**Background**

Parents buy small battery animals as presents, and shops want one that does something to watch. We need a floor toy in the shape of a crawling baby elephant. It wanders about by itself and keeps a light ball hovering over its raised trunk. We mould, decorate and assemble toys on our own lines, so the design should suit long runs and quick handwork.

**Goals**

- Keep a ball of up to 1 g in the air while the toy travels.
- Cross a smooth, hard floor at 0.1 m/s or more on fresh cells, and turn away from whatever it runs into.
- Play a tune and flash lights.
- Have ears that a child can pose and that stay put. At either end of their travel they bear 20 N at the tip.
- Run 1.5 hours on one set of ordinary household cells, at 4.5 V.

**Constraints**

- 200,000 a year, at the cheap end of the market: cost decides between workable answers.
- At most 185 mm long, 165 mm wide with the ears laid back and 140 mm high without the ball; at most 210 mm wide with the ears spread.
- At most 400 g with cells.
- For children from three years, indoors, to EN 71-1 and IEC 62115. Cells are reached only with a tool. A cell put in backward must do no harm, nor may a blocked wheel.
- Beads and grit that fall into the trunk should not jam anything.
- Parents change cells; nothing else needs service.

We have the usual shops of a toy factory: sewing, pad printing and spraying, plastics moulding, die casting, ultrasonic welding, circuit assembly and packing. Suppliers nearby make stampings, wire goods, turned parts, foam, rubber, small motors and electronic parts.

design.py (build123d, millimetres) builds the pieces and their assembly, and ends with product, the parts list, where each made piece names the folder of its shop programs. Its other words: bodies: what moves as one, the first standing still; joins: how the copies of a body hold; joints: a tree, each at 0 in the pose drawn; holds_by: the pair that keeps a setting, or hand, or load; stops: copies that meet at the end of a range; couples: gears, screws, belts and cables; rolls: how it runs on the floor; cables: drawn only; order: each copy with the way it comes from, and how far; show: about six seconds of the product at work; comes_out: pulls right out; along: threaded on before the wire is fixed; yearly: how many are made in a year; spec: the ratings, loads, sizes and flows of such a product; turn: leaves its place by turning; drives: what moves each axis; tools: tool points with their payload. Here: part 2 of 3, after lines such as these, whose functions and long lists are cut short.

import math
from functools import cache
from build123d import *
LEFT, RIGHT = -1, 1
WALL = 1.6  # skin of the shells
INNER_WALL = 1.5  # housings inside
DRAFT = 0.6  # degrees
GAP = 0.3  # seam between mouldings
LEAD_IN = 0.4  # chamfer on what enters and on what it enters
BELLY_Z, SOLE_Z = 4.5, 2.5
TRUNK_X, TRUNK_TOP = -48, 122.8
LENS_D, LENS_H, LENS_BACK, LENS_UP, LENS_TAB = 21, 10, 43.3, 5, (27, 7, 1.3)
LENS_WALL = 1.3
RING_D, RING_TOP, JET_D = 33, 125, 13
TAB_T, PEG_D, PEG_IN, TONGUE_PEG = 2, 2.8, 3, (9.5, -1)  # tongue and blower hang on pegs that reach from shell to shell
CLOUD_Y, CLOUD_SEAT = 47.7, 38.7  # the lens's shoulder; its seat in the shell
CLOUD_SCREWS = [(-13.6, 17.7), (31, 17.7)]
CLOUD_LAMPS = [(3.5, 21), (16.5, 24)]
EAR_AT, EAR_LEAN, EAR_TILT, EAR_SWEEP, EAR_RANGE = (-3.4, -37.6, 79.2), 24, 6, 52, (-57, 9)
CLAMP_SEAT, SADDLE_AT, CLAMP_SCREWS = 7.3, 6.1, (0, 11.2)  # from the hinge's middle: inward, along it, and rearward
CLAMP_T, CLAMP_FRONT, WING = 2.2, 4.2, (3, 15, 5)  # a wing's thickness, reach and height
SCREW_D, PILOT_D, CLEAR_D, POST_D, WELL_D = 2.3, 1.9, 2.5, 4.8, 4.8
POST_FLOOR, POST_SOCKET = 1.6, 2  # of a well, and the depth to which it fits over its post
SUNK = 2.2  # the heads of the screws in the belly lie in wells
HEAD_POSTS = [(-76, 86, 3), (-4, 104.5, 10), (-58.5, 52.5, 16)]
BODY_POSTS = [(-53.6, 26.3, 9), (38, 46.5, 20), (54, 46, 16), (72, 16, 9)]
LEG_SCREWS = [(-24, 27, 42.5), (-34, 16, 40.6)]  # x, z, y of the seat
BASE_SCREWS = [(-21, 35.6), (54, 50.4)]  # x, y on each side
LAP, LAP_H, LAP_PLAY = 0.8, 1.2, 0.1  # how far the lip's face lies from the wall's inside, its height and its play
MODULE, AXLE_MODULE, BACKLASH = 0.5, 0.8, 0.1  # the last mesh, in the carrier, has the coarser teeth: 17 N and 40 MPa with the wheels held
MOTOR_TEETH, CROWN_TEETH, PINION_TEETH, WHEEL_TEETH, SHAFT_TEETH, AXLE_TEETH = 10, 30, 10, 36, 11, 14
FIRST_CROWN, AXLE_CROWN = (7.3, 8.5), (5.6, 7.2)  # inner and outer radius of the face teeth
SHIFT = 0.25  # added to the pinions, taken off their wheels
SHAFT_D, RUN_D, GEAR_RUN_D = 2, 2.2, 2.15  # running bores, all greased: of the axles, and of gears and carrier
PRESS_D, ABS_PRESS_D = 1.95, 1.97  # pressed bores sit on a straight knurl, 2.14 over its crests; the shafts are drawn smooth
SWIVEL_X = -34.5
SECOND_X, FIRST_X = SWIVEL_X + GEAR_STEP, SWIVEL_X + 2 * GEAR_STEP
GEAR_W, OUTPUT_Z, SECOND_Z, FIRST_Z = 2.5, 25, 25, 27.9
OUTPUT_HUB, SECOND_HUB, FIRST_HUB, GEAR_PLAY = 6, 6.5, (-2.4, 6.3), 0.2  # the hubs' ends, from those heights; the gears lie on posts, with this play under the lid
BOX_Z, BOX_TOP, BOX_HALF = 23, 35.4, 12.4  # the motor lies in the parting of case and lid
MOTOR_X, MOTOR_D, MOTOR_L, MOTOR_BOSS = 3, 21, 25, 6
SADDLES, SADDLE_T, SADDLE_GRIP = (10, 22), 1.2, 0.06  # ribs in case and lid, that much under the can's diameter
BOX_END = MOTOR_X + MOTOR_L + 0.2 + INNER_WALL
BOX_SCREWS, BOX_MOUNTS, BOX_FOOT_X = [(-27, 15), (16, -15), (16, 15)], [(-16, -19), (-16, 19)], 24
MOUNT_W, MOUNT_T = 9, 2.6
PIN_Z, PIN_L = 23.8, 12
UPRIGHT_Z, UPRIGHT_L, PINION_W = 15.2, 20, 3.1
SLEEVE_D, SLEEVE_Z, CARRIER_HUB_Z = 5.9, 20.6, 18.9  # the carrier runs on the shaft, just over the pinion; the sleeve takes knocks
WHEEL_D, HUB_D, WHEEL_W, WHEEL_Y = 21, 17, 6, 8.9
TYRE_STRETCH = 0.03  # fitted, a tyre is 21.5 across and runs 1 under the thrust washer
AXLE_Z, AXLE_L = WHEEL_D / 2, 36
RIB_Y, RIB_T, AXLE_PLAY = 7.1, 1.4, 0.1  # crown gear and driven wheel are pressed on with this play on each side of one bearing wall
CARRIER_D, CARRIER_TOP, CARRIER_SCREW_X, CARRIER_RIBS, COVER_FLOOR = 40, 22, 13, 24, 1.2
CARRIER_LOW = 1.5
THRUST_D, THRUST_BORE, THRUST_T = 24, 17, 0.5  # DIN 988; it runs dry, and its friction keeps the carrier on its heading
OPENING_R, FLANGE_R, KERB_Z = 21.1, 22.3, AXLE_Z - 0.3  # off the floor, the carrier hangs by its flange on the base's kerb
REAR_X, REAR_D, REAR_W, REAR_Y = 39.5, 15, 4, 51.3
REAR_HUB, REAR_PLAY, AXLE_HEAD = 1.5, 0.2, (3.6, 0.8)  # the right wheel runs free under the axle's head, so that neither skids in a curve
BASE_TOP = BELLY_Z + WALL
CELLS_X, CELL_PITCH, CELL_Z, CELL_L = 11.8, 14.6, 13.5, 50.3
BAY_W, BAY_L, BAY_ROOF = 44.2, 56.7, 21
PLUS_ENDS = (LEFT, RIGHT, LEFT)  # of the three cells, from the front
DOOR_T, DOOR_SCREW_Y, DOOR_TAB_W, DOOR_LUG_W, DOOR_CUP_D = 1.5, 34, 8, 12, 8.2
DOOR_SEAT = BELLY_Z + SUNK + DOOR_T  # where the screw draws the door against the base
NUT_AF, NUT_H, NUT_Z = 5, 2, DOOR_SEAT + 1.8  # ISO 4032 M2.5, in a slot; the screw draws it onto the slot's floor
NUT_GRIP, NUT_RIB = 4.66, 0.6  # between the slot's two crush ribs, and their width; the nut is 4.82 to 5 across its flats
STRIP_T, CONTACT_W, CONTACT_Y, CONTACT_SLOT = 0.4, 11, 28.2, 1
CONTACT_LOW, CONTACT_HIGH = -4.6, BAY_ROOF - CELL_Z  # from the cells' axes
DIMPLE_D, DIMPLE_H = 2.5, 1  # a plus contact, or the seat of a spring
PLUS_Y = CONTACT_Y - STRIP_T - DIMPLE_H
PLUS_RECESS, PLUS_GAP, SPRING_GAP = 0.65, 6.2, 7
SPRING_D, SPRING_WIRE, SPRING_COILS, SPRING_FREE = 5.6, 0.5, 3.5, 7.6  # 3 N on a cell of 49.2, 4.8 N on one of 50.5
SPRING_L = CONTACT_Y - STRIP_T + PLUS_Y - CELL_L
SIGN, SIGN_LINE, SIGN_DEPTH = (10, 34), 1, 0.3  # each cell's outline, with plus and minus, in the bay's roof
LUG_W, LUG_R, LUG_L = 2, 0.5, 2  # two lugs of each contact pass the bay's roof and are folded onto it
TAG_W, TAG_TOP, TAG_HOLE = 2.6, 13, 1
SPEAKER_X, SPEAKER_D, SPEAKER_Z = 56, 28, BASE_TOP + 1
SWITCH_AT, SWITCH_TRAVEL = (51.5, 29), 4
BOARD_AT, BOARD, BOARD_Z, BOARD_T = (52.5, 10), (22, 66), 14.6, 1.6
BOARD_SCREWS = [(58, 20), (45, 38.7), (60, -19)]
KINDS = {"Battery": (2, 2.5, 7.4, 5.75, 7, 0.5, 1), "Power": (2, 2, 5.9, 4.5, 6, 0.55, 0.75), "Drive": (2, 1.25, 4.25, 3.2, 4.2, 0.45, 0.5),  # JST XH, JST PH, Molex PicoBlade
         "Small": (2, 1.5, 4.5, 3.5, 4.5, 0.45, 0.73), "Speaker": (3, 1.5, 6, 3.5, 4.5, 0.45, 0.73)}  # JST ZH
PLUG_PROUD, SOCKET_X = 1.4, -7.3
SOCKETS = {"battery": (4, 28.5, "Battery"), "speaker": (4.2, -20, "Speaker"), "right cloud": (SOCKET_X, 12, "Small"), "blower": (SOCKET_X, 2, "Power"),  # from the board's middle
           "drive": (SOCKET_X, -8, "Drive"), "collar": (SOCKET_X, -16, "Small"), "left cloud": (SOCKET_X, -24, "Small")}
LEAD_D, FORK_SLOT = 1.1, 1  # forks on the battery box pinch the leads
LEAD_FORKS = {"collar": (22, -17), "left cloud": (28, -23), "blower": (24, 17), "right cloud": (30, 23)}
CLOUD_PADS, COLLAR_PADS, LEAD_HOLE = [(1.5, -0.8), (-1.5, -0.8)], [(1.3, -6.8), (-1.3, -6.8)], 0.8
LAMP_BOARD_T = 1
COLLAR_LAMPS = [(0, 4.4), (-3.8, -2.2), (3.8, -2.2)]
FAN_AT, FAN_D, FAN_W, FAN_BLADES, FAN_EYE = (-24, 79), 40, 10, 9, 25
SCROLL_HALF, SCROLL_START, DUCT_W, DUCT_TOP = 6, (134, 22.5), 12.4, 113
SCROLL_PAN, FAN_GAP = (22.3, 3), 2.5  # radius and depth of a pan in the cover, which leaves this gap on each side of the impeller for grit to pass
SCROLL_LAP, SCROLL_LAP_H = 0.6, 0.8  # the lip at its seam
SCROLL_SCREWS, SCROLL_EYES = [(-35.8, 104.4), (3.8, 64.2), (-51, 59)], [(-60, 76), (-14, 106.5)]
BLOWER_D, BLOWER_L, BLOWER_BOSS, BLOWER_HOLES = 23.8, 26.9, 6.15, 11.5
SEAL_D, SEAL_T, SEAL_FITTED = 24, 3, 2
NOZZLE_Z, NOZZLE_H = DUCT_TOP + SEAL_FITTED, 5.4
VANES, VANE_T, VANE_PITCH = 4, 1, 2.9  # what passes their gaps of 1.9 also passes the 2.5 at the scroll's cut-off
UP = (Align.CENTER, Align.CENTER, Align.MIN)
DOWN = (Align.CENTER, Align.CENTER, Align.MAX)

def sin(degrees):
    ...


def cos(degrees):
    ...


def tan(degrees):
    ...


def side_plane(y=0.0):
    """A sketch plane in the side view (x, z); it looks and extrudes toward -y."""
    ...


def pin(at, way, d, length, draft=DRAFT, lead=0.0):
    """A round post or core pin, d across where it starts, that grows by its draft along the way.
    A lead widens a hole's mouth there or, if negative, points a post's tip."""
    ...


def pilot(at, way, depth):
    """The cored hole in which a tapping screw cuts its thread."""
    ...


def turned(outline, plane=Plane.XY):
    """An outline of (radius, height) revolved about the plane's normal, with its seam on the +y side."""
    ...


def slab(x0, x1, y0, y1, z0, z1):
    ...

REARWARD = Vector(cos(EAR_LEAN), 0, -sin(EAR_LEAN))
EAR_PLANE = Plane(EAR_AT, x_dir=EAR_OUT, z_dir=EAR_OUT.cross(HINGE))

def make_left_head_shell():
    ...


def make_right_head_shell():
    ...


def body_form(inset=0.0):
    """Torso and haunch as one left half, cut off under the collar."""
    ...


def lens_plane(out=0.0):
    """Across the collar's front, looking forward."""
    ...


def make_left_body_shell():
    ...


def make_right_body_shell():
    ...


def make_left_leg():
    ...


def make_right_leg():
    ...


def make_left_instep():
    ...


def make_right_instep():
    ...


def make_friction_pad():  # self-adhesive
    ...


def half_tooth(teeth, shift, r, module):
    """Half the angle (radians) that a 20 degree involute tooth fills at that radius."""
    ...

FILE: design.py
def spur(teeth, shift, z, width, turn=0.0, module=MODULE):
    """A spur gear with a tooth on +x, turned on by that many pitches."""
    pitch, half = module * teeth / 2, lambda r: half_tooth(teeth, shift, r, module)
    root, tip = pitch + module * (shift - 1.25), pitch + module * (shift + (0.9 if shift > 0 else 1))
    foot = max(pitch * cos(20), root)
    at = lambda r, a: Vector(r * math.cos(a), r * math.sin(a), z)
    edges = []
    for k in range(teeth):
        mid, step = 2 * math.pi * (k + turn) / teeth, 2 * math.pi / teeth
        for way in (-1, 1):
            edges.append(Edge.make_three_point_arc(*[at(r, mid + way * half(r)) for r in (foot, (foot + tip) / 2, tip)]))
            if foot > root:
                edges.append(Edge.make_line(*[at(r, mid + way * half(foot)) for r in (root, foot)]))
        top, low = half(tip), half(foot)
        edges += [Edge.make_line(at(tip, mid - top), at(tip, mid + top)), Edge.make_line(at(root, mid + low), at(root, mid + step - low))]
    return Solid.extrude(Face(Wire.combine(edges)[0]), (0, 0, width))


def crown_root(mate, shift, module=MODULE):
    """How far a crown gear's root lies from the axis of its pinion."""
    return module * (mate / 2 + shift + 1.25)


def crown(teeth, mate, shift, axis_z, radii, module=MODULE):
    """Face teeth that point to +z and roll with a pinion of `mate` teeth whose axis lies at axis_z. Returns them and their root's height."""
    mate_r = module * mate / 2
    root, tip = crown_root(mate, shift, module), mate_r + module * (shift - 0.9)  # both from the pinion's axis
    sections = []
    for r in radii:
        rolling = r * mate / teeth
        flank = math.tan(math.acos(mate_r * cos(20) / rolling))
        half = lambda depth: rolling * (math.pi / mate - half_tooth(mate, shift, rolling, module)) - BACKLASH * 1.4 * module + (depth - rolling) * flank
        top = tip + max(0.09 - half(tip), 0) / flank
        wide = min(half(root), 0.45 * 2 * math.pi * r / teeth)
        low = root + (wide - half(root)) / flank
        sections.append(Wire.make_polygon([(r, -wide, axis_z - root - 0.3), (r, wide, axis_z - root - 0.3), (r, wide, axis_z - low), (r, half(top), axis_z - top),
                                           (r, -half(top), axis_z - top), (r, -wide, axis_z - low)]))
    tooth = Solid.make_loft(sections, True)
    return [tooth.rotate(Axis.Z, 360 * k / teeth) for k in range(teeth)], axis_z - root


def bore(d, z0, z1):
    """A bore with a lead-in at its lower end."""
    return turned([(0, z0), (d / 2 + 0.2, z0), (d / 2, z0 + 0.3), (d / 2, z1), (0, z1)])


def make_motor_pinion():
    with BuildPart() as pinion:
        add(spur(MOTOR_TEETH, SHIFT, 0, 5))
        add(bore(PRESS_D, 0, 5), mode=Mode.SUBTRACT)
    return pinion.part


def make_first_gear():
    """Crown gear above, pinion below."""
    teeth, root = crown(CROWN_TEETH, MOTOR_TEETH, SHIFT, BOX_TOP - FIRST_Z, FIRST_CROWN)
    with BuildPart() as gear:
        add(spur(PINION_TEETH, SHIFT, 0, root - 1, 0.5))
        with Locations((0, 0, root)):
            Cylinder(FIRST_CROWN[1] + 0.2, 1.1, align=DOWN)
            Cylinder(2, FIRST_HUB[1] - root, align=UP)
        Cylinder(1.95, -FIRST_HUB[0], align=DOWN)  # the long hub keeps it from rocking
        add(teeth)
        add(bore(GEAR_RUN_D, *FIRST_HUB), mode=Mode.SUBTRACT)
    return gear.part


def make_second_gear():
    """Wheel above, pinion below."""
    with BuildPart() as gear:
        add(spur(PINION_TEETH, SHIFT, 0, GEAR_W + 0.5, 0.5))
        add(spur(WHEEL_TEETH, -SHIFT, GEAR_W + 0.5, GEAR_W))
        with Locations((0, 0, SECOND_HUB)):
            Cylinder(2, 1, align=DOWN)
        add(bore(GEAR_RUN_D, 0, SECOND_HUB), mode=Mode.SUBTRACT)
    return gear.part


def make_output_gear():
    with BuildPart() as gear:
        add(spur(WHEEL_TEETH, -SHIFT, 0, GEAR_W))
        Cylinder(1.85, OUTPUT_HUB, align=UP)
        add(bore(PRESS_D, 0, OUTPUT_HUB), mode=Mode.SUBTRACT)
    return gear.part


def make_shaft_pinion():
    with BuildPart() as pinion:
        add(spur(SHAFT_TEETH, SHIFT, 0, PINION_W, SHAFT_TEETH / 4, AXLE_MODULE))
        add(pin((0, 0, PINION_W), (0, 0, -1), PRESS_D, PINION_W, 0, 0.3), mode=Mode.SUBTRACT)
    return pinion.part


def make_axle_crown():
    """Its origin is where the axle crosses the upright shaft. The tooth force holds its hub against the bearing wall."""
    teeth, root = crown(AXLE_TEETH, SHAFT_TEETH, SHIFT, 0, AXLE_CROWN, AXLE_MODULE)
    back = AXLE_PLAY - RIB_Y
    with BuildPart() as gear:
        with Locations((0, 0, root)):
            Cylinder(AXLE_CROWN[1] + 0.25, 1.2, align=DOWN)
        add(pin((0, 0, back), (0, 0, 1), 4.5, 6.5, -DRAFT))
        add(teeth)
        add(bore(PRESS_D, back, 0), mode=Mode.SUBTRACT)
    return gear.part


def wire(length):
    with BuildPart() as shaft:
        Cylinder(SHAFT_D / 2, length, align=UP)
        chamfer(shaft.edges().filter_by(GeomType.CIRCLE), 0.2)
    return shaft.part


def make_upright_shaft():
    return wire(UPRIGHT_L)


def make_drive_axle():
    return wire(AXLE_L)


def make_rear_axle():
    with BuildPart() as axle:
        Cylinder(SHAFT_D / 2, 2 * REAR_Y, align=UP)
        chamfer(axle.edges().sort_by(Axis.Z)[0], 0.2)
        with Locations((0, 0, 2 * REAR_Y)):
            Cylinder(AXLE_HEAD[0] / 2, AXLE_HEAD[1], align=UP)
        chamfer(axle.edges().sort_by(Axis.Z)[-1], 0.2)
    return axle.part


# ---------------------------------------------------------------- gearbox

def box_plan(inset):
    with BuildSketch() as plan:
        with BuildLine():
            half, end = BOX_HALF - inset, BOX_END - inset
            FilletPolyline((SWIVEL_X, -half), (end, -half), (end, half), (SWIVEL_X, half), radius=2 - inset)
            ThreePointArc((SWIVEL_X, half), (SWIVEL_X - half, 0), (SWIVEL_X, -half))
        make_face()
    return plan.face()


def box_ears(places, width):
    """Ears that reach from the gearbox's wall to screws beside it."""
    with BuildSketch() as ears:
        for x, y in places:
            SlotArc(Edge.make_line((x, math.copysign(BOX_HALF + width / 2 - 1.2, y) - math.copysign(0.5, y)), (x, y + math.copysign(0.01, y))), width)
            with Locations((x, math.copysign(BOX_HALF + 0.7, y))):
                Rectangle(width, 3.4)
    return ears.sketch


def motor_seats():
    """The notches in case and lid for the motor's two bearing bosses, its can and its terminals."""
    along = lambda x, d, length: pin((x, 0, BOX_TOP), (1, 0, 0), d, length, 0)
    return [along(MOTOR_X - 3, MOTOR_BOSS, 5), along(BOX_END - 3, MOTOR_BOSS + 0.2, 5), *[along(x - SADDLE_T, MOTOR_D - SADDLE_GRIP, 2 * SADDLE_T) for x in SADDLES],
            *[slab(BOX_END - 3, BOX_END + 1, y - 0.6, y + 0.6, BOX_TOP - 1.4, BOX_TOP + 1.4) for y in (-MOTOR_TABS, MOTOR_TABS)]]


def make_gearbox_case():
    floor = BOX_Z + INNER_WALL
    with BuildPart() as case:
        with BuildSketch(Plane.XY.offset(BOX_TOP)):
            add(box_plan(0))
        extrude(amount=BOX_Z - BOX_TOP, taper=DRAFT)
        with BuildSketch(Plane.XY.offset(BOX_TOP)):
            add(box_ears(BOX_MOUNTS, MOUNT_W))
        extrude(amount=-MOUNT_T)
        add([pin((x, y, BOX_TOP), (0, 0, -1), POST_D + 1.2, 7, -DRAFT) for x, y in BOX_SCREWS])
        with BuildSketch(Plane.XY.offset(BOX_TOP)):
            add(box_plan(INNER_WALL - 0.1))
        extrude(amount=floor - BOX_TOP, taper=DRAFT, mode=Mode.SUBTRACT)
        with BuildSketch(Plane.XY.offset(floor)):  # the wall in front of the motor, and its saddles
            with Locations((MOTOR_X - 0.8, 0)):
                Rectangle(1.4, 2 * BOX_HALF - 1)
            with Locations(*[(x, 0) for x in SADDLES]):
                Rectangle(SADDLE_T, 2 * BOX_HALF - 1)
        extrude(amount=BOX_TOP - floor, taper=DRAFT)
        # sleeve for the carrier and spigot for its thrust washer, posts under the gears, a foot on the battery box
        spigot, low = THRUST_BORE / 2 - 0.1, CARRIER_TOP + 0.3
        add(turned([(0, SLEEVE_Z), (SLEEVE_D / 2 - 0.35, SLEEVE_Z), (SLEEVE_D / 2 - 0.04, SLEEVE_Z + 0.3), (SLEEVE_D / 2, low), (spigot, low),
                    (spigot, BOX_Z + 1), (2, BOX_Z + 1), (2, OUTPUT_Z), (0, OUTPUT_Z)], Plane((SWIVEL_X, 0, 0))))
        for x, top in ((SECOND_X, SECOND_Z), (FIRST_X, FIRST_Z + FIRST_HUB[0])):
            add(pin((x, 0, top), (0, 0, -1), 4, top - floor + 0.5))
            add(pin((x, 0, top), (0, 0, -1), SHAFT_D + 0.04, top - PIN_Z, 0, 0.3), mode=Mode.SUBTRACT)
        add(pin((BOX_FOOT_X, 0, BAY_ROOF + INNER_WALL), (0, 0, 1), 5, 1))
        add(pin((SWIVEL_X, 0, OUTPUT_Z), (0, 0, -1), GEAR_RUN_D, 8, 0, 0.3), mode=Mode.SUBTRACT)
        add([pilot((x, y, BOX_TOP), (0, 0, -1), 8) for x, y in BOX_SCREWS], mode=Mode.SUBTRACT)
        add([pin((x, y, BOX_TOP), (0, 0, -1), CLEAR_D, 3, 0) for x, y in BOX_MOUNTS], mode=Mode.SUBTRACT)
        add(motor_seats(), mode=Mode.SUBTRACT)
    return case.part


def motor_hood(inset):
    """The lid's two barrels, over the pinion and over the motor. The wall between their rooms holds the motor's front bearing down."""
    axis = Plane((0, 0, BOX_TOP), x_dir=(0, 1, 0), z_dir=(1, 0, 0)).rotated((180, 0, 0))
    barrel = lambda r, front, end: turned([(0, front), (r, front + r / 50), (r, end - r / 50), (0, end)], axis)
    return [barrel(5.2 - inset, FIRST_X + 2.7 + inset, MOTOR_X - 0.1 - inset),
            barrel(BOX_HALF - 0.1 - inset, MOTOR_X - 1.65 + inset * 0.85, BOX_END - 0.05 - inset * 0.85)]


def make_gearbox_lid():
    with BuildPart() as lid:
        with BuildSketch(Plane.XY.offset(BOX_TOP)):
            add(box_plan(0))
            add(box_ears(BOX_SCREWS, POST_D + 1.2))
            with Locations(*BOX_SCREWS):
                Circle(CLEAR_D / 2, mode=Mode.SUBTRACT)
        extrude(amount=INNER_WALL)
        add([barrel & slab(-50, 50, -20, 20, BOX_TOP + 0.5, 60) for barrel in motor_hood(0)])
        for x, hub, d in ((SWIVEL_X, OUTPUT_Z + OUTPUT_HUB, RUN_D + 0.05), (SECOND_X, SECOND_Z + SECOND_HUB, SHAFT_D + 0.12), (FIRST_X, FIRST_Z + FIRST_HUB[1], SHAFT_D + 0.06)):
            low = hub + GEAR_PLAY
            add(pin((x, 0, low), (0, 0, 1), 4.2, BOX_TOP - low + 0.5))
            add(pin((x, 0, low), (0, 0, 1), d, PIN_Z + PIN_L + 0.05 - low, -DRAFT, LEAD_IN), mode=Mode.SUBTRACT)
        add(motor_hood(INNER_WALL), mode=Mode.SUBTRACT)
        add([pin((x - SADDLE_T / 2, 0, BOX_TOP), (1, 0, 0), MOTOR_D + 2, SADDLE_T, 0) & slab(-50, 50, -20, 20, BOX_TOP, 60) for x in SADDLES])
        add(motor_seats(), mode=Mode.SUBTRACT)
    return lid.part


# ---------------------------------------------------------------- carrier and wheels

def carrier_half(end, thickness, slot):
    """A drum from the axle's height to its floor at `end`, with wheel slots and the axle's two bearing walls."""
    way = math.copysign(1, end - AXLE_Z)
    depth, floor = abs(end - AXLE_Z), end - way * thickness
    with BuildPart() as drum:
        add(pin((0, 0, AXLE_Z), (0, 0, way), CARRIER_D, depth, -DRAFT))
        add(pin((0, 0, AXLE_Z), (0, 0, way), CARRIER_D - 2 * INNER_WALL + 0.2, depth - thickness, -DRAFT), mode=Mode.SUBTRACT)
        with BuildSketch(Plane.XY.offset(AXLE_Z)):
            with GridLocations(0, 2 * RIB_Y + RIB_T, 1, 2):
                Rectangle(12, RIB_T)
        extrude(amount=floor - AXLE_Z, taper=-DRAFT)
        with BuildSketch(Plane.XY.offset(floor)):
            with Locations((0, WHEEL_Y + WHEEL_W / 2 + 0.25), (0, -WHEEL_Y - WHEEL_W / 2 - 0.25)):
                RectangleRounded(slot, WHEEL_W + 1, 0.5)
        extrude(amount=2 * way, mode=Mode.SUBTRACT)
        add(pin((0, -10, AXLE_Z), (0, 1, 0), RUN_D, 20, 0), mode=Mode.SUBTRACT)
    return drum.part


def make_carrier():
    with BuildPart() as carrier:
        add(carrier_half(CARRIER_TOP, INNER_WALL, 13))
        with BuildSketch(Plane.XY.offset(AXLE_Z)):  # the flange that keeps it in the base
            Circle(FLANGE_R)
            Circle(CARRIER_D / 2 - 0.5, mode=Mode.SUBTRACT)
        extrude(amount=INNER_WALL)
        add(pin((0, 0, CARRIER_HUB_Z), (0, 0, 1), SLEEVE_D + 3, 2.5))
        add([pin((0, 0, CARRIER_TOP), (0, 0, -1), SLEEVE_D + 0.4, CARRIER_TOP - SLEEVE_Z + 0.3, 0, 0.3),
             pin((0, 0, SLEEVE_Z - 0.3), (0, 0, -1), GEAR_RUN_D, 2, 0, 0.2)], mode=Mode.SUBTRACT)
        with BuildSketch(Plane.XY.offset(CARRIER_TOP)):  # two pads carry the thrust washer over the tyres
            Circle(THRUST_D / 2)
            Circle(THRUST_BORE / 2 + 0.2, mode=Mode.SUBTRACT)
            Rectangle(14, CARRIER_D, mode=Mode.SUBTRACT)
        extrude(amount=BOX_Z - THRUST_T - CARRIER_TOP)
        for x in (-CARRIER_SCREW_X, CARRIER_SCREW_X):
            add(pin((x, 0, AXLE_Z - 1), (0, 0, 1), POST_D, CARRIER_TOP - AXLE_Z, lead=-0.3))
            add(pilot((x, 0, AXLE_Z - 1), (0, 0, 1), 10), mode=Mode.SUBTRACT)
    return carrier.part


def make_carrier_cover():
    """The ribbed white drum under the chest."""
    with BuildPart() as cover:
        add(carrier_half(CARRIER_LOW, COVER_FLOOR, 17))
        with BuildSketch(Plane.XY.offset(AXLE_Z)):
            with PolarLocations(CARRIER_D / 2, CARRIER_RIBS):
                Rectangle(1.3, 1.6)
        extrude(amount=CARRIER_LOW - AXLE_Z, taper=DRAFT)
        for x in (-CARRIER_SCREW_X, CARRIER_SCREW_X):  # screw wells that fit over the carrier's posts
            add(pin((x, 0, AXLE_Z), (0, 0, -1), POST_D + 2.4, AXLE_Z - CARRIER_LOW - 1))
            add([pin((x, 0, AXLE_Z - 1 - POST_FLOOR), (0, 0, -1), WELL_D, 9), pin((x, 0, AXLE_Z), (0, 0, -1), CLEAR_D, 4, 0),
                 pin((x, 0, AXLE_Z), (0, 0, -1), POST_D + 0.15, 1, 0, 0.3)], mode=Mode.SUBTRACT)
    return cover.part


def drive_wheel(bore_d):
    r, boss, reach = HUB_D / 2, RIB_Y + RIB_T + AXLE_PLAY - WHEEL_Y, AXLE_L / 2 - WHEEL_Y + 0.1
    with BuildPart() as wheel:
        with BuildSketch(Plane.YZ):
            with BuildLine():
                Polyline((0, boss), (2.2, boss), (2.3, 0), (r + 0.8, 0), (r + 0.8, 0.9), (r + 0.03, 0.9), (r - 0.03, WHEEL_W), (r - 1.3, WHEEL_W), (r - 1.4, INNER_WALL),
                         (2.3, INNER_WALL), (2.2, reach), (0, reach), close=True)
            make_face()
        revolve(axis=Axis.Z)
        add(bore(bore_d, boss, reach), mode=Mode.SUBTRACT)
    return wheel.part


def make_driven_wheel():
    return drive_wheel(ABS_PRESS_D)


def make_free_wheel():
    return drive_wheel(RUN_D)


def make_tyre():  # stretched over the wheel's rim
    with BuildPart() as tyre:
        with BuildSketch(Plane.YZ) as section:
            bore_r = HUB_D / 2 * (1 - TYRE_STRETCH)
            with Locations((bore_r, 0)):
                Rectangle(WHEEL_D / 2 - bore_r, WHEEL_W - 0.9, align=(Align.MIN, Align.MIN))
            fillet(section.vertices().group_by(Axis.X)[-1], 1)
        revolve(axis=Axis.Z)
    return tyre.part


def rear_wheel(bore_d):
    """Its outer face lies on z = 0."""
    r = REAR_D / 2
    with BuildPart() as wheel:
        add(pin((0, 0, 0), (0, 0, 1), REAR_D, REAR_W, -DRAFT))
        fillet(wheel.edges().filter_by(GeomType.CIRCLE), 0.6)
        add(pin((0, 0, REAR_W), (0, 0, 1), 4.2, REAR_HUB, -DRAFT))
        with BuildSketch() as holes:  # three-cornered, between the spokes
            with PolarLocations(r - 2.4, 6, 30):
                RegularPolygon(2.3, 3, rotation=180)
            fillet(holes.vertices(), 0.4)
        extrude(amount=REAR_W, taper=DRAFT, mode=Mode.SUBTRACT)
        add(pin((0, 0, REAR_W + REAR_HUB), (0, 0, -1), bore_d, REAR_W + REAR_HUB, 0, 0.3), mode=Mode.SUBTRACT)
    return wheel.part


def make_rear_wheel():
    return rear_wheel(PRESS_D)


def make_free_rear_wheel():
    return rear_wheel(GEAR_RUN_D)


# ---------------------------------------------------------------- base and battery box

CELL_XS = [CELLS_X + k * CELL_PITCH for k in (-1, 0, 1)]
CONTACTS = [(-CELL_PITCH / 2, CELL_PITCH + CONTACT_W), (CELL_PITCH, CONTACT_W)]  # middle and width, at the -y end; the other end is turned round
LUG_FLAT = INNER_WALL - LUG_R + math.pi / 2 * (LUG_R + STRIP_T / 2) + LUG_L  # a lug's length before it is folded
AXLE_ARCH_Y = REAR_Y - REAR_W - REAR_HUB - REAR_PLAY


def lug_places(width):
    return [side * (width - 0.2 - LUG_W) / 2 for side in SIDES]


def cell_sign():
    """A cell's outline with its plus toward +y."""
    (width, length), line = SIGN, SIGN_LINE
    with BuildSketch() as sign:
        Rectangle(width, length)
        Rectangle(width - 2 * line, length - 2 * line, mode=Mode.SUBTRACT)
        with Locations((0, length / 2)):
            Rectangle(4, 2, align=(Align.CENTER, Align.MIN))
        with GridLocations(0, length - width, 1, 2):
            Rectangle(5, line)
        with Locations((0, (length - width) / 2)):
            Rectangle(line, 5)
    return sign.sketch


def battery_bay():
    """The room for the cells, with slots for the contacts behind their ribs, the signs and the recess for the door."""
    cores = [((0, 0), BAY_W, 2 * (PLUS_Y - PLUS_RECESS))]
    cores += [((way * x, -way * (BAY_L - CONTACT_SLOT) / 2), width + 0.3, CONTACT_SLOT) for way in (1, -1) for x, width in CONTACTS]
    cores += [((x - CELLS_X, end * PLUS_Y), gap, 2) for x, plus in zip(CELL_XS, PLUS_ENDS) for end, gap in ((plus, PLUS_GAP), (-plus, SPRING_GAP))]
    with BuildPart() as bay:
        for at, width, length in cores:
            with BuildSketch(Plane.XY.offset(BASE_TOP - 0.1)):
                with Locations(at):
                    Rectangle(width, length)
            extrude(amount=BAY_ROOF - BASE_TOP + 0.1, taper=0.5)
        with BuildSketch(Plane.XY.offset(BAY_ROOF)):
            for x, plus in zip(CELL_XS, PLUS_ENDS):
                with Locations((x - CELLS_X, 0)):
                    add(cell_sign(), rotation=90 - 90 * plus)
        extrude(amount=SIGN_DEPTH)
        with BuildSketch(Plane.XY.offset(BELLY_Z)):
            add(door_plan(0.2))
        extrude(amount=DOOR_T)
    return Pos(CELLS_X, 0, 0) * bay.part


def roof_slots():
    """For the contacts' lugs, and for the end contacts' tags."""
    slots = [(x + lug, LUG_W) for x, width in CONTACTS for lug in lug_places(width)] + [(CELL_PITCH, TAG_W)]
    return [slab(CELLS_X + way * x - width / 2 - 0.3, CELLS_X + way * x + width / 2 + 0.3, *sorted((-way * (CONTACT_Y + 0.02), way * (CONTACT_SLOT - CONTACT_Y))),
                 BAY_ROOF - 1, BAY_ROOF + INNER_WALL + 1) for way in (1, -1) for x, width in slots]


def screw_seat():
    """For the door's cup, the screw's retaining washer and its shank."""
    return [pin((CELLS_X, DOOR_SCREW_Y, BELLY_Z), (0, 0, 1), d, top - BELLY_Z, 0) for d, top in ((DOOR_CUP_D + 0.4, DOOR_SEAT), (5.4, DOOR_SEAT + 0.6), (2.8, NUT_Z))]


def nut_slot():
    """Open to the right; a crush rib along each wall grips the nut's flats."""
    floor = Plane((CELLS_X, DOOR_SCREW_Y, NUT_Z))
    with BuildPart() as slot:
        with BuildSketch(floor):
            RegularPolygon(NUT_AF / 2 - 0.03, 6, major_radius=False, rotation=90)
            Rectangle(NUT_AF - 0.06, 6, align=(Align.CENTER, Align.MIN))
        extrude(amount=NUT_H + 0.1)
        with BuildSketch(side_plane(DOOR_SCREW_Y)):
            with Locations((CELLS_X, NUT_Z + NUT_H / 2)), PolarLocations(0, 2):
                Polygon((NUT_GRIP / 2, 0), (NUT_AF / 2, -NUT_RIB / 2), (NUT_AF / 2, NUT_RIB / 2), align=None)
        extrude(amount=6, both=True, mode=Mode.SUBTRACT)
        with BuildSketch(floor):
            Polygon((0, 0), (3.6, 4), (-3.6, 4), align=None)  # lead-in
        extrude(amount=NUT_H + 0.1)
    return slot.part


def base_wells():
    """For the heads of the base's screws."""
    return [pin((x, way * y, BELLY_Z), (0, 0, 1), WELL_D, SUNK, 0) for x, y in BASE_SCREWS for way in (1, -1)]


def tab_windows():
    """For the door's tabs, between the cells."""
    return [slab(x - DOOR_TAB_W / 2 - 0.3, x + DOOR_TAB_W / 2 + 0.3, -BAY_L / 2 - INNER_WALL - 0.05, -BAY_L / 2 + 2.5, 0, BASE_TOP + 2.2)
            for x in (CELLS_X - CELL_PITCH / 2, CELLS_X + CELL_PITCH / 2)]


def axle_slots():
    """Open from below: the bearings of the rear axle."""
    slots = []
    for way in (1, -1):
        y0, y1 = sorted((way * (AXLE_ARCH_Y - 3.1), way * (REAR_Y - REAR_W)))
        slots += [slab(REAR_X - RUN_D / 2, REAR_X + RUN_D / 2, y0, y1, 0, REAR_D / 2), pin((REAR_X, y0, REAR_D / 2), (0, 1, 0), RUN_D, y1 - y0, 0)]
    return slots


def door_plan(grow=0.0):
    with BuildSketch() as plan:
        Rectangle(BAY_W - 0.4 + 2 * grow, BAY_L - 0.4 + 2 * grow)
        with Locations((0, DOOR_SCREW_Y - 4)):
            SlotCenterToCenter(8, DOOR_LUG_W + 2 * grow, rotation=90)
    return plan.face()


def base_outline():
    """The left half of the body's opening."""
    return (body_form(WALL + GAP) & Face.make_rect(300, 100, Plane((0, -50, BELLY_Z)))).face()


def make_base():
    top, roof = BASE_TOP, BAY_ROOF + INNER_WALL
    up, down = (0, 0, 1), (0, 0, -1)
    with BuildPart() as base:
        add(Solid.extrude(base_outline(), (0, 0, WALL)))
        mirror(about=Plane.XZ)
        add(pin((SWIVEL_X, 0, top), up, 2 * (OPENING_R + 1.6), KERB_Z - top, -DRAFT))  # kerb under the carrier's flange
        add(slab(-70, SWIVEL_X - 12, -50, 50, 0, 20), mode=Mode.SUBTRACT)  # open at the front, where the carrier shows
        with BuildSketch(Plane.XY.offset(top)):
            with Locations((CELLS_X, 0)):
                RectangleRounded(BAY_W + 2 * INNER_WALL, BAY_L + 2 * INNER_WALL, 1.5)
        extrude(amount=roof - top, taper=DRAFT)
        for width, high in ((DOOR_LUG_W + 3.4, top + 1.4), (DOOR_CUP_D + 3.4, NUT_Z)):  # over the door's lug and its cup
            with BuildSketch(Plane.XY.offset(top)):
                with Locations((CELLS_X, DOOR_SCREW_Y - 2.5)):
                    SlotCenterToCenter(5, width, rotation=90)
            extrude(amount=high - top, taper=1)
        with BuildSketch(Plane.XY.offset(NUT_Z)):  # round the nut
            with Locations((CELLS_X, DOOR_SCREW_Y - 1)):
                Rectangle(NUT_AF + 3, 8)
        extrude(amount=NUT_H + 1.4, taper=1)
        add([pin((x, way * y, top), up, WELL_D + 2.4, SUNK, 0) for x, y in BASE_SCREWS for way in (1, -1)])
        with BuildSketch(Plane.XY.offset(top)):  # ties the kerb to the battery box
            with Locations((CELLS_X - BAY_W / 2 - 1, 0)):
                Rectangle(4, 18, align=(Align.MAX, Align.CENTER))
        extrude(amount=KERB_Z - top, taper=DRAFT)
        add([pin((x, y, BOX_TOP - MOUNT_T), down, POST_D, BOX_TOP - MOUNT_T - top) for x, y in BOX_MOUNTS])
        add([pin((x, y, BOARD_Z), down, POST_D, BOARD_Z - top) for x, y in BOARD_SCREWS])
        add(turned([(12, top), (15.3, top), (15.2, SPEAKER_Z + 2), (SPEAKER_D / 2 + 0.1, SPEAKER_Z + 2), (SPEAKER_D / 2 + 0.1, SPEAKER_Z), (12, SPEAKER_Z)], Plane((SPEAKER_X, 0, 0))))
        with BuildSketch(Plane.XY.offset(roof)):  # forks that hold the leads
            with Locations(*LEAD_FORKS.values()):
                with GridLocations(0, FORK_SLOT + 1.4, 1, 2):
                    Rectangle(2.4, 1.4)
        extrude(amount=5, taper=DRAFT)
        with BuildSketch(Plane.XY.offset(top)):  # a frame round the switch
            with Locations(SWITCH_AT):
                Rectangle(15.5, 9.7)
                Rectangle(13.1, 7.3, mode=Mode.SUBTRACT)
        extrude(amount=3, taper=1)
        for way in (1, -1):  # the rear axle runs in an arch and over a pad; the wheel stands in a notch
            add(slab(REAR_X - REAR_D / 2 - 0.7, REAR_X + REAR_D / 2 + 0.7, *sorted((way * (REAR_Y - REAR_W - 0.5), way * 70)), 0, 10), mode=Mode.SUBTRACT)
            with BuildSketch(Plane.XY.offset(top)):
                with Locations((REAR_X, way * (AXLE_ARCH_Y - 1.5))):
                    Rectangle(5.2, 3)
            extrude(amount=REAR_D / 2 + 2.6 - top, taper=DRAFT)
            add(slab(REAR_X - 2.5, REAR_X + 2.5, *sorted((way * AXLE_ARCH_Y, way * REAR_Y)), 0, 10), mode=Mode.SUBTRACT)
            add(slab(REAR_X - 1.5, REAR_X + 1.5, *sorted((way * (AXLE_ARCH_Y - 6.5), way * (AXLE_ARCH_Y - 3.5))), top - 0.5, REAR_D / 2 - RUN_D / 2))
        add(pin((SWIVEL_X, 0, BELLY_Z), up, 2 * OPENING_R, 8), mode=Mode.SUBTRACT)
        for room in (battery_bay(), tab_windows(), roof_slots(), axle_slots(), base_wells()):
            add(room, mode=Mode.SUBTRACT)
        add([*screw_seat(), nut_slot(), pin((CELLS_X, DOOR_SCREW_Y, NUT_Z), up, 2.8, 5, 0)], mode=Mode.SUBTRACT)
        add([pilot((x, y, BOX_TOP - MOUNT_T), down, 18) for x, y in BOX_MOUNTS], mode=Mode.SUBTRACT)
        add([pilot((x, y, BOARD_Z), down, BOARD_Z - top) for x, y in BOARD_SCREWS], mode=Mode.SUBTRACT)
        add([pin((x, way * y, BELLY_Z), up, CLEAR_D, SUNK + WALL, 0) for x, y in BASE_SCREWS for way in (1, -1)], mode=Mode.SUBTRACT)
        with BuildSketch(Plane.XY.offset(BELLY_Z)):
            with Locations((CELLS_X - 13, -37), (CELLS_X + 11, -37), (CELLS_X - 15.5, 36), (CELLS_X + 15.5, 36), (52, -30)):  # air inlets
                with GridLocations(3.6, 0, 4, 1):
                    SlotOverall(9, 2, rotation=90)
            with Locations((SPEAKER_X, 0)):  # sound holes
                Circle(1.4)
                for r, count in ((4.6, 6), (9.2, 12)):
                    with PolarLocations(r, count):
                        Circle(1.4)
            with Locations(SWITCH_AT):
                Rectangle(5 + SWITCH_TRAVEL, 4)
        extrude(amount=WALL, mode=Mode.SUBTRACT)
    return base.part


def make_battery_door():
    with BuildPart() as door:
        with BuildSketch():
            add(door_plan())
        extrude(amount=DOOR_T)
        with Locations((0, DOOR_SCREW_Y)):  # a cup sinks the screw's head
            Cylinder(DOOR_CUP_D / 2, SUNK + DOOR_T, align=UP)
            Cylinder(DOOR_CUP_D / 2 - 1.4, SUNK, align=UP, mode=Mode.SUBTRACT)
            Cylinder(1.4, SUNK + DOOR_T, align=UP, mode=Mode.SUBTRACT)
        for x in (-CELL_PITCH / 2, CELL_PITCH / 2):  # tabs that hook over the base
            with BuildSketch(Plane.YZ.offset(x - DOOR_TAB_W / 2)):
                with BuildLine():
                    edge = 0.2 - BAY_L / 2
                    Polyline((edge + 1.4, DOOR_T), (edge + 1.4, WALL + 1.5), (edge - 3.6, WALL + 1.5), (edge - 3.6, WALL + 0.6), (edge - 2.6, WALL + 0.2),
                             (edge, WALL + 0.2), (edge, DOOR_T), close=True)
                make_face()
            extrude(amount=DOOR_TAB_W)
    return door.part


def contact(width, dimples, tag, folded=True):
    """A plate with a dimple on each cell's axis; y runs up from the cells' axes. Its upper edge stops under the bay's roof."""
    dome = lambda top: turned([(0, top - DIMPLE_H), (DIMPLE_D / 2 + DIMPLE_H, top - DIMPLE_H), (DIMPLE_D / 2, top), (0, top)])
    with BuildPart() as plate:
        with BuildSketch():
            with Locations((0, CONTACT_HIGH)):
                Rectangle(width - 0.2, CONTACT_HIGH - CONTACT_LOW, align=(Align.CENTER, Align.MAX))
            if tag:
                with Locations((0, TAG_TOP)):
                    Rectangle(TAG_W, TAG_TOP - CONTACT_HIGH, align=(Align.CENTER, Align.MAX))
                with Locations((0, TAG_TOP - 1.4)):
                    Circle(TAG_HOLE / 2, mode=Mode.SUBTRACT)
        extrude(amount=STRIP_T)
        for x in lug_places(width):
            with BuildSketch(Plane.YZ.offset(x - LUG_W / 2)):
                with BuildLine():
                    root = Line((CONTACT_HIGH, STRIP_T / 2), (CONTACT_HIGH + (INNER_WALL - LUG_R if folded else LUG_FLAT), STRIP_T / 2))
                    if folded:
                        knee = JernArc(root @ 1, root % 1, LUG_R + STRIP_T / 2, 90)
                        Line(knee @ 1, knee @ 1 + (knee % 1) * LUG_L)
                trace(line_width=STRIP_T)
            extrude(amount=LUG_W, dir=(1, 0, 0))
        with Locations(*[(x, 0) for x in dimples]):
            add(dome(DIMPLE_H + STRIP_T))
            add(dome(DIMPLE_H), mode=Mode.SUBTRACT)
    return plate.part


def make_bridge_contact():
    return contact(CONTACTS[0][1], (-CELL_PITCH / 2, CELL_PITCH / 2), False)


def make_end_contact():
    return contact(CONTACTS[1][1], (0,), True)


def make_contact_spring():
    return ring(SPRING_D, SPRING_D - 2 * SPRING_WIRE, SPRING_L)

# ---------------------------------------------------------------- blower

def scroll_outline(grow, y, top):
    """The volute and the duct that rises from it, in the side view."""
    (cx, cz), (start, r0) = FAN_AT, SCROLL_START
    r1 = cx - TRUNK_X + DUCT_W / 2
    first = start - 4.2 * max(grow, 0)
    angles = [first - (first + 180) * k / 12 for k in range(13)]
    radii = [r0 + grow + (r1 - r0) * (start - a) / (start + 180) for a in angles]
    spiral = [Vector(cx + r * cos(a), y, cz + r * sin(a)) for r, a in zip(radii, angles)]
    front, back = TRUNK_X - DUCT_W / 2 - grow, TRUNK_X + DUCT_W / 2 + grow
    corners = [spiral[-1], Vector(front, y, top), Vector(back, y, top), Vector(back, y, spiral[0].Z + 0.3), spiral[0]]
    return Wire([Edge.make_spline(spiral), *[Edge.make_line(a, b) for a, b in zip(corners, corners[1:])]])


def scroll_form(grow, way):
    """One half of the blower's housing, or with no growth the air space in it."""
    depth, top = SCROLL_HALF + grow, DUCT_TOP + (INNER_WALL - grow)
    lean = depth * tan(DRAFT) * 1.2
    return Solid.make_loft([scroll_outline(grow, 0, top), scroll_outline(grow - lean, way * depth, top - lean)], True)


def scroll_lap(grow, height):
    """A layer at the seam that reaches so far round the air space. Only the lip ends with the duct; the rooms run past it."""
    return Solid.extrude(Face(scroll_outline(grow, 0, DUCT_TOP + (0 if grow == SCROLL_LAP else 1))), (0, height, 0))


def scroll_ear(x, z, d, way, thickness):
    """An ear that reaches from the housing's wall to a screw or peg."""
    inward = (Vector(FAN_AT[0] - x, 0, FAN_AT[1] - z) if z < FAN_AT[1] - 5 or x > TRUNK_X else Vector(1, 0, 0)).normalized()
    with BuildSketch(Plane((x, 0, z), x_dir=inward, z_dir=(0, way, 0))) as ear:
        with Locations((3, 0)):
            SlotCenterToCenter(6, d)
    return extrude(ear.sketch.face(), thickness, (0, way, 0), taper=1, mode=Mode.PRIVATE)


def make_scroll():
    """The half that carries the motor."""
    out, face = (0, 1, 0), SCROLL_HALF + INNER_WALL
    at = lambda y, along=0.0: (FAN_AT[0] + along, y, FAN_AT[1])
    with BuildPart() as scroll:
        add(scroll_form(INNER_WALL, 1))
        add([scroll_ear(x, z, 6, 1, INNER_WALL) for x, z in SCROLL_EYES] + [scroll_ear(x, z, POST_D + 0.2, 1, face - 0.3) for x, z in SCROLL_SCREWS])
        add(scroll_lap(SCROLL_LAP, -SCROLL_LAP_H))  # a lip that locates the cover and shuts the seam
        add([scroll_form(0, 1), scroll_lap(0, -SCROLL_LAP_H)], mode=Mode.SUBTRACT)
        add(pin(at(face), out, BLOWER_D + 3.2, 9, -1) - pin(at(face), out, BLOWER_D + 0.2, 9, 1))  # cradle
        add([pin(at(0), out, BLOWER_BOSS + 0.15, 10, 0), *[pin(at(0, way * BLOWER_HOLES / 2), out, 2.8, 10, 0) for way in (1, -1)]], mode=Mode.SUBTRACT)
        add([pilot((x, 0, z), out, 8) for x, z in SCROLL_SCREWS], mode=Mode.SUBTRACT)
        add([pin((x, 0, z), out, PEG_D + 0.2, 3, 0) for x, z in SCROLL_EYES], mode=Mode.SUBTRACT)
    return scroll.part


def make_scroll_cover():
    """The half with the inlet."""
    out = (0, -1, 0)
    with BuildPart() as cover:
        add(scroll_form(INNER_WALL, -1))
        add(pin((FAN_AT[0], -SCROLL_HALF - 0.5, FAN_AT[1]), out, 2 * (SCROLL_PAN[0] + INNER_WALL), SCROLL_PAN[1] + INNER_WALL - 0.5, -DRAFT))  # the pan
        add([scroll_ear(x, z, POST_D + 0.2, -1, POST_FLOOR) for x, z in SCROLL_SCREWS])
        add(scroll_form(0, -1), mode=Mode.SUBTRACT)
        add(pin((FAN_AT[0], 1 - SCROLL_HALF, FAN_AT[1]), out, 2 * SCROLL_PAN[0], SCROLL_PAN[1] + 1, -DRAFT), mode=Mode.SUBTRACT)
        add(scroll_lap(SCROLL_LAP + LAP_PLAY, -SCROLL_LAP_H - LAP_PLAY), mode=Mode.SUBTRACT)
        add(turned([(0, SCROLL_HALF - 1), (FAN_EYE / 2, SCROLL_HALF - 1), (FAN_EYE / 2, SCROLL_HALF + 0.6), (FAN_EYE / 2 + 1.5, SCROLL_HALF + 2.1), (0, SCROLL_HALF + 2.1)],
                   Plane((FAN_AT[0], -SCROLL_PAN[1], FAN_AT[1]), z_dir=out)), mode=Mode.SUBTRACT)
        add([pin((x, 0, z), out, CLEAR_D, 3, 0) for x, z in SCROLL_SCREWS], mode=Mode.SUBTRACT)
    return cover.part


def make_impeller():
    """Its back lies on z = 0, dished over the motor's screws; the blades curve forward."""
    r = FAN_D / 2
    with BuildPart() as impeller:
        with BuildSketch(Plane.YZ):
            with BuildLine():
                Polyline((0, 0), (1.7, 0), (2.2, 0.5), (2.3, 2), (8.8, 2), (10.3, 0), (r, 0), (r, 1.2), (10.9, 1.2), (9.4, 3.2), (2.3, 3.2), (2.1, 6.5), (0, 6.5), close=True)
            make_face()
        revolve(axis=Axis.Z)
        with BuildSketch(Plane.XY.offset(1.2)) as blade:
            SlotArc(Edge.make_three_point_arc((11.8, 0), (15.8, -0.2), (19.1, -2.6)), 1.2)
        add([extrude(blade.sketch, FAN_W - 1.2, taper=DRAFT, mode=Mode.PRIVATE).rotate(Axis.Z, 360 * k / FAN_BLADES) for k in range(FAN_BLADES)])
        add(bore(ABS_PRESS_D, 0, 6.5), mode=Mode.SUBTRACT)
    return impeller.part


def make_nozzle():
    """Its vanes keep beads and grit out of the blower and take the swirl out of the jet."""
    r = JET_D / 2
    with BuildPart() as nozzle:
        add(turned([(r + 0.2, 0), (SEAL_D / 2 + 0.3, 0), (SEAL_D / 2 + 0.3, INNER_WALL), (r + 1.6, INNER_WALL), (r + 1.5, NOZZLE_H), (r, NOZZLE_H), (r + 0.1, INNER_WALL)]))
        with BuildSketch(Plane.XY.offset(0.8)):
            with GridLocations(VANE_PITCH, 0, VANES, 1):
                Rectangle(VANE_T, JET_D + 2)
            Circle(r + 1, mode=Mode.INTERSECT)
        extrude(amount=3)
        add(slab(r + 0.1, r + 1.35, -1, 1, NOZZLE_H, NOZZLE_H + 1))
    return nozzle.part


def make_duct_seal():
    with BuildPart() as seal:
        with BuildSketch():
            Circle(SEAL_D / 2)
            RectangleRounded(DUCT_W, 2 * SCROLL_HALF, 1, mode=Mode.SUBTRACT)
        extrude(amount=SEAL_T)
    return seal.part


# ---------------------------------------------------------------- boards (bare)

def lamp_holes(places):
    return [(x + way * 1.27, y) for x, y in places for way in (1, -1)]


SWITCH_PINS = [(SWITCH_AT[0] - BOARD_AT[0] + dx, SWITCH_AT[1] - BOARD_AT[1]) for dx in (-4.7, 0, 4.7)]
BOARD_HOLES = [(x - BOARD_AT[0], y - BOARD_AT[1]) for x, y in BOARD_SCREWS]
CLOUD_MID = ((CLOUD_SCREWS[0][0] + CLOUD_SCREWS[1][0]) / 2, CLOUD_SCREWS[0][1])
CLOUD_BOARD = [(x - CLOUD_MID[0], y - CLOUD_MID[1]) for x, y in ((-16.6, 14.7), (34, 14.7), (34, 20.7), (22, 27), (-4.6, 27), (-16.6, 20.7))]
COLLAR_BOARD = [(13.5, -3.5), (13.5, 3.5), (9, 3.5), (4.5, 8.5), (-4.5, 8.5), (-9, 3.5), (-13.5, 3.5), (-13.5, -3.5), (-9, -3.5), (-4.5, -8.5), (4.5, -8.5), (9, -3.5)]


def bare_board(outline, thickness, holes):
    with BuildPart() as board:
        with BuildSketch():
            Polygon(*outline, align=None)
            for places, d in holes:
                with Locations(*places):
                    Circle(d / 2, mode=Mode.SUBTRACT)
        extrude(amount=thickness)
    return board.part


def socket_pins(name):
    """From pin 1 to the last."""
    x, y, kind = SOCKETS[name]
    pins, pitch = KINDS[kind][:2]
    return [(x + pitch * ((pins - 1) / 2 - k), y) for k in range(pins)]


def main_board_outline():
    return [(i * BOARD[0] / 2, j * BOARD[1] / 2) for i, j in ((-1, -1), (1, -1), (1, 1), (-1, 1))]


def cloud_board_places(places):
    return [(x - CLOUD_MID[0], y - CLOUD_MID[1]) for x, y in places]


def make_main_board():
    return bare_board(main_board_outline(), BOARD_T, [(BOARD_HOLES, CLEAR_D), (SWITCH_PINS, 1.6), *[(socket_pins(name), KINDS[kind][-1]) for name, (_, _, kind) in SOCKETS.items()]])


def make_cloud_board():
    return bare_board(CLOUD_BOARD, LAMP_BOARD_T, [(cloud_board_places(CLOUD_SCREWS), CLEAR_D), (lamp_holes(cloud_board_places(CLOUD_LAMPS)), 0.9), (CLOUD_PADS, LEAD_HOLE)])


def make_collar_board():
    return bare_board(COLLAR_BOARD, LAMP_BOARD_T, [(lamp_holes(COLLAR_LAMPS), 0.9), (COLLAR_PADS, LEAD_HOLE)])


# ---------------------------------------------------------------- bought parts

MOTOR_TABS, BLOWER_TABS, TAB_L = 7.8, 9.25, 5
MOTOR_SCREW_D = 2.6  # the blower motor comes with holes of 2.3, in which these screws form their threads; drawn as tapped


def motor_can(d, length, nose, boss, rear, tabs, holes):
    """A toy motor with its front on z = 0. nose, boss, rear: diameter and length; tabs: radius and width; holes: diameter and spacing."""
    with BuildPart() as can:
        Cylinder(nose[0] / 2, nose[1], align=DOWN)
        with Locations((0, 0, -nose[1])):
            Cylinder(d / 2, length - nose[1], align=DOWN)
        fillet(can.edges().filter_by(GeomType.CIRCLE).group_by(SortBy.RADIUS)[-1].sort_by(Axis.Z)[-1], 0.8)
        Cylinder(boss[0] / 2, boss[1], align=UP)
        with Locations((0, 0, -length)):
            Cylinder(rear[0] / 2, rear[1], align=DOWN)
            with Locations((tabs[0], 0), (-tabs[0], 0)):
                Box(0.3, tabs[1], TAB_L, align=DOWN)
        Cylinder(SHAFT_D / 2 + 0.02, 3 * length, mode=Mode.SUBTRACT)
        with Locations((0, holes[1] / 2), (0, -holes[1] / 2)):
            Cylinder(holes[0] / 2, 4, align=DOWN, mode=Mode.SUBTRACT)
    return can.part


def make_drive_motor():
    return motor_can(MOTOR_D, MOTOR_L, (16, 4), (MOTOR_BOSS, 1.5), (MOTOR_BOSS + 0.2, 1.9), (MOTOR_TABS, 2.6), (2, 10))


def make_blower_motor():
    return motor_can(BLOWER_D, BLOWER_L, (19, 3.3), (BLOWER_BOSS, 1.7), (8.5, 2), (BLOWER_TABS, 2.9), (MOTOR_SCREW_D, BLOWER_HOLES))


def make_drive_motor_shaft():
    return wire(38)


def make_blower_motor_shaft():
    return wire(38)


def capacitor(tabs):
    """A disc whose leads lie on a motor's two terminals."""
    with BuildPart() as disc:
        with Locations((0, 8.5, 0)):
            Cylinder(2, 2)
        with Locations((0, 8, 0)):
            Box(2 * tabs + 1.3, 0.5, 0.5)
        with Locations((tabs + 0.4, 3.4, 0), (-tabs - 0.4, 3.4, 0)):
            Box(0.5, 9.4, 0.5)
    return disc.part


def make_drive_capacitor():
    return capacitor(MOTOR_TABS)


def make_blower_capacitor():
    return capacitor(BLOWER_TABS)


def pan_screw(d, length, head_d, head_h, point):
    with BuildPart() as screw:
        Cylinder(head_d / 2, head_h, align=UP)
        fillet(screw.edges().group_by(Axis.Z)[-1], head_h * 0.45)
        add(turned([(0, 0), (d / 2, 0), (d / 2, point[1] - length), (point[0] / 2, -length), (0, -length)]))
        with BuildSketch(Plane.XY.offset(head_h)):  # cross recess
            Rectangle(d * 1.05, d / 4)
            Rectangle(d / 4, d * 1.05)
        extrude(amount=-head_h * 0.55, mode=Mode.SUBTRACT)
    return screw.part


def make_screw():
    return pan_screw(SCREW_D, 8, 4.4, 1.91, (0.5, 1.84))


def make_motor_screw():
    return pan_screw(MOTOR_SCREW_D, 4, 4.5, 1.7, (2, 0.7))


def make_door_screw():
    return pan_screw(2.5, 6, 5, 2.1, (1.9, 0.3))


def ring(outer, inner, height):
    with BuildPart() as part:
        with BuildSketch():
            Circle(outer / 2)
            Circle(inner / 2, mode=Mode.SUBTRACT)
        extrude(amount=height)
    return part.part


def make_door_nut():
    with BuildPart() as nut:
        with BuildSketch():
            RegularPolygon(NUT_AF / 2, 6, major_radius=False)
            Circle(1.25, mode=Mode.SUBTRACT)
        extrude(amount=NUT_H)
    return nut.part


def make_retaining_washer():
    return ring(5, 2.5, 0.5)


def make_thrust_washer():
    return ring(THRUST_D, THRUST_BORE, THRUST_T)


def make_gear_pin():
    return wire(PIN_L)


def make_cell():
    with BuildPart() as cell:
        Cylinder(7.15, CELL_L - 1.2, align=UP)
        chamfer(cell.edges().filter_by(GeomType.CIRCLE), 0.4)
        Cylinder(2.55, CELL_L, align=UP)
    return cell.part


def make_lamp():
    with BuildPart() as lamp:
        Cylinder(1.5, 5.2, align=UP)
        fillet(lamp.edges().group_by(Axis.Z)[-1], 1.4)
        Cylinder(1.9, 1, align=UP)
        with Locations(*lamp_holes([(0, 0)])):
            Box(0.5, 0.5, LAMP_BOARD_T + 0.6, align=DOWN)
    return lamp.part


def make_switch_body():
    with BuildPart() as body:
        Box(12.3, 6.5, 8, align=UP)
        with Locations((0, 0, 0.8)):
            Box(12.7, 6.9, 7.2, align=UP)  # steel frame folded round it
        with Locations((0, 0, 8)):
            Box(4.2 + SWITCH_TRAVEL, 3.2, 2, mode=Mode.SUBTRACT)
        with Locations((-4.7, 0, -1.2), (0, 0, -1.2), (4.7, 0, -1.2)):
            Box(1.2, 0.4, 4)
    return body.part


def make_switch_lever():
    with BuildPart() as lever:
        with Locations((-SWITCH_TRAVEL / 2, 0, 7.05)):
            Box(4, 3, 4.95, align=UP)
    return lever.part


def socket(pins, pitch, length, width, height, offset, hole):
    with BuildPart() as header:
        with Locations((0, offset, 0)):
            Box(length, width, height, align=UP)
        with Locations((0, offset, 1.2)):
            Box(length - 0.9, width - 0.9, height, align=UP, mode=Mode.SUBTRACT)
        with Locations((0, offset + width / 2, 1.2)):  # keyway
            Box(1.4, 2, height, align=UP, mode=Mode.SUBTRACT)
        with Locations((0, 0, -2.7)), GridLocations(pitch, 0, pins, 1):
            Cylinder(hole / 3, height + 2, align=UP)
    return header.part


def plug(pins, pitch, length, width, height, offset, hole):
    with BuildPart() as housing:
        with Locations((0, offset, 1.2)):
            Box(length - 0.88, width - 0.88, height - 1.2, align=UP)
        with Locations((0, offset, height)):
            Box(length, width - 0.88, PLUG_PROUD, align=UP)
        with Locations((0, offset + width / 2 - 0.5, 1.6)):  # key
            Box(1.2, 1, height + PLUG_PROUD - 1.6, align=UP)
        with GridLocations(pitch, 0, pins, 1):
            Cylinder(hole / 3, height - 0.5, align=UP, mode=Mode.SUBTRACT)
    return housing.part


def make_battery_socket():
    return socket(*KINDS["Battery"])


def make_battery_plug():
    return plug(*KINDS["Battery"])


def make_power_socket():
    return socket(*KINDS["Power"])


def make_power_plug():
    return plug(*KINDS["Power"])


def make_drive_socket():
    return socket(*KINDS["Drive"])


def make_drive_plug():
    return plug(*KINDS["Drive"])


def make_small_socket():
    return socket(*KINDS["Small"])


def make_small_plug():
    return plug(*KINDS["Small"])


def make_speaker_socket():
    return socket(*KINDS["Speaker"])


def make_speaker_plug():
    return plug(*KINDS["Speaker"])


def make_speaker():
    """Basket, gasket, magnet and terminals; the sound goes to +z."""
    r = SPEAKER_D / 2
    with BuildPart() as speaker:
        add(turned([(0, -2.6), (11, -2.6), (11.2, -0.6), (12, -0.6), (12, 0), (r, 0), (r, -1.1), (11.7, -1.1), (11.4, -3.1), (6.75, -3.1), (6.75, -5), (0, -5)]))
        with PolarLocations(8.9, 6):
            Cylinder(1.1, 20, mode=Mode.SUBTRACT)
        with Locations((0, -8.9, -3.1)):
            Box(5.1, 3.6, 0.6, align=DOWN)
    return speaker.part


def make_speaker_cone():
    with BuildPart() as cone:
        add(turned([(0, -1), (4.9, -2), (9.2, -0.6), (12, -0.6), (12, -0.35), (9.2, -0.35), (4.9, -1.75), (0, -0.75)]))
    return cone.part


# ---------------------------------------------------------------- places

def facing(at, way, x_dir=None):
    return Plane(at, x_dir=x_dir, z_dir=way).location


def driven(at, way):
    """A screw whose head bears at that point and whose shank points that way."""
    return facing(at, -Vector(way))


def ear_place(side):
    flip = lambda v: Vector(v.X, -side * v.Y, v.Z)
    return facing(flip(EAR_PLANE.origin), flip(EAR_PLANE.z_dir) * -side, flip(EAR_PLANE.x_dir))


def clamp_place(side):
    return facing((EAR_AT[0], -side * EAR_AT[1], EAR_AT[2]), (0, side, 0), REARWARD * -side)


def cloud_board_place(side):
    return facing((CLOUD_MID[0], side * (CLOUD_SEAT - LENS_WALL - LAMP_BOARD_T), CLOUD_MID[1]), (0, side, 0), (-side, 0, 0))


SIDES = (LEFT, RIGHT)
DRIVE_MOTOR = facing((MOTOR_X, 0, BOX_TOP), (-1, 0, 0), (0, -1, 0))
BLOWER_MOTOR = facing((FAN_AT[0], SCROLL_HALF + INNER_WALL, FAN_AT[1]), (0, -1, 0), (0, 0, 1))
SWITCH = facing((*SWITCH_AT, BOARD_Z), (0, 0, -1), (1, 0, 0))
SPEAKER = facing((SPEAKER_X, 0, SPEAKER_Z), (0, 0, -1), (0, -1, 0))
COLLAR_BOARD_AT = lens_plane(LENS_BACK - LAMP_BOARD_T).location
ON_BOARD = {kind: [Pos(BOARD_AT[0] + x, BOARD_AT[1] + y, BOARD_Z + BOARD_T) for x, y, its in SOCKETS.values() if its == kind] for kind in KINDS}
SCREWS = {
    "head": [driven((x, POST_FLOOR - end, z), (0, -1, 0)) for x, z, end in HEAD_POSTS],
    "body": [driven((x, POST_FLOOR - end, z), (0, -1, 0)) for x, z, end in BODY_POSTS],
    "left leg": [driven((x, WALL + 0.2 - y, z), (0, -1, 0)) for x, z, y in LEG_SCREWS],
    "right leg": [driven((x, y - WALL - 0.2, z), (0, 1, 0)) for x, z, y in LEG_SCREWS],
    **{f"{hand} cloud": [cloud_board_place(side) * Pos(x, y, 0) * Rot(180, 0, 0) for x, y in cloud_board_places(CLOUD_SCREWS)] for hand, side in (("left", LEFT), ("right", RIGHT))},
    "base": [driven((x, side * y, BELLY_Z + SUNK), (0, 0, 1)) for x, y in BASE_SCREWS for side in SIDES],
    "lid": [driven((x, y, BOX_TOP + INNER_WALL), (0, 0, -1)) for x, y in BOX_SCREWS],
    "gearbox": [driven((x, y, BOX_TOP), (0, 0, -1)) for x, y in BOX_MOUNTS],
    "carrier": [driven((SWIVEL_X + side * CARRIER_SCREW_X, 0, AXLE_Z - 1 - POST_FLOOR), (0, 0, 1)) for side in SIDES],
    "scroll": [driven((x, -POST_FLOOR, z), (0, 1, 0)) for x, z in SCROLL_SCREWS],
    "board": [driven((x, y, BOARD_Z + BOARD_T), (0, 0, -1)) for x, y in BOARD_SCREWS],
    **{f"{hand} ear": [clamp_place(side) * Pos(-side * x, 0, -CLAMP_SEAT - CLAMP_T) * Rot(180, 0, 0) for x in CLAMP_SCREWS] for hand, side in (("left", LEFT), ("right", RIGHT))},
}

if __name__ == "__main__":
    screw, motor_screw, lamp, cell = make_screw(), make_motor_screw(), make_lamp(), make_cell()
    tyre, gear_pin, cloud_board = make_tyre(), make_gear_pin(), make_cloud_board()
    bridge_contact, end_contact, spring, pad = make_bridge_contact(), make_end_contact(), make_contact_spring(), make_friction_pad()
    small_socket, small_plug = make_small_socket(), make_small_plug()
    contact_place = lambda side, x: facing((CELLS_X - side * x, side * CONTACT_Y, CELL_Z), (0, -side, 0), (side, 0, 0))
    on_axle = lambda side, y: facing((SWIVEL_X, side * y, AXLE_Z), (0, side, 0), (1, 0, 0))
    assembly = Compound(children=[
        Location() * make_left_body_shell(),  # Left body shell-1
        Location() * make_right_body_shell(),  # Right body shell-1
        Location() * make_left_head_shell(),  # Left head shell-1
        Location() * make_right_head_shell(),  # Right head shell-1
        Location() * make_left_leg(),  # Left leg-1
        Location() * make_right_leg(),  # Right leg-1
        Location() * make_left_instep(),  # Left instep-1
        Location() * make_right_instep(),  # Right instep-1
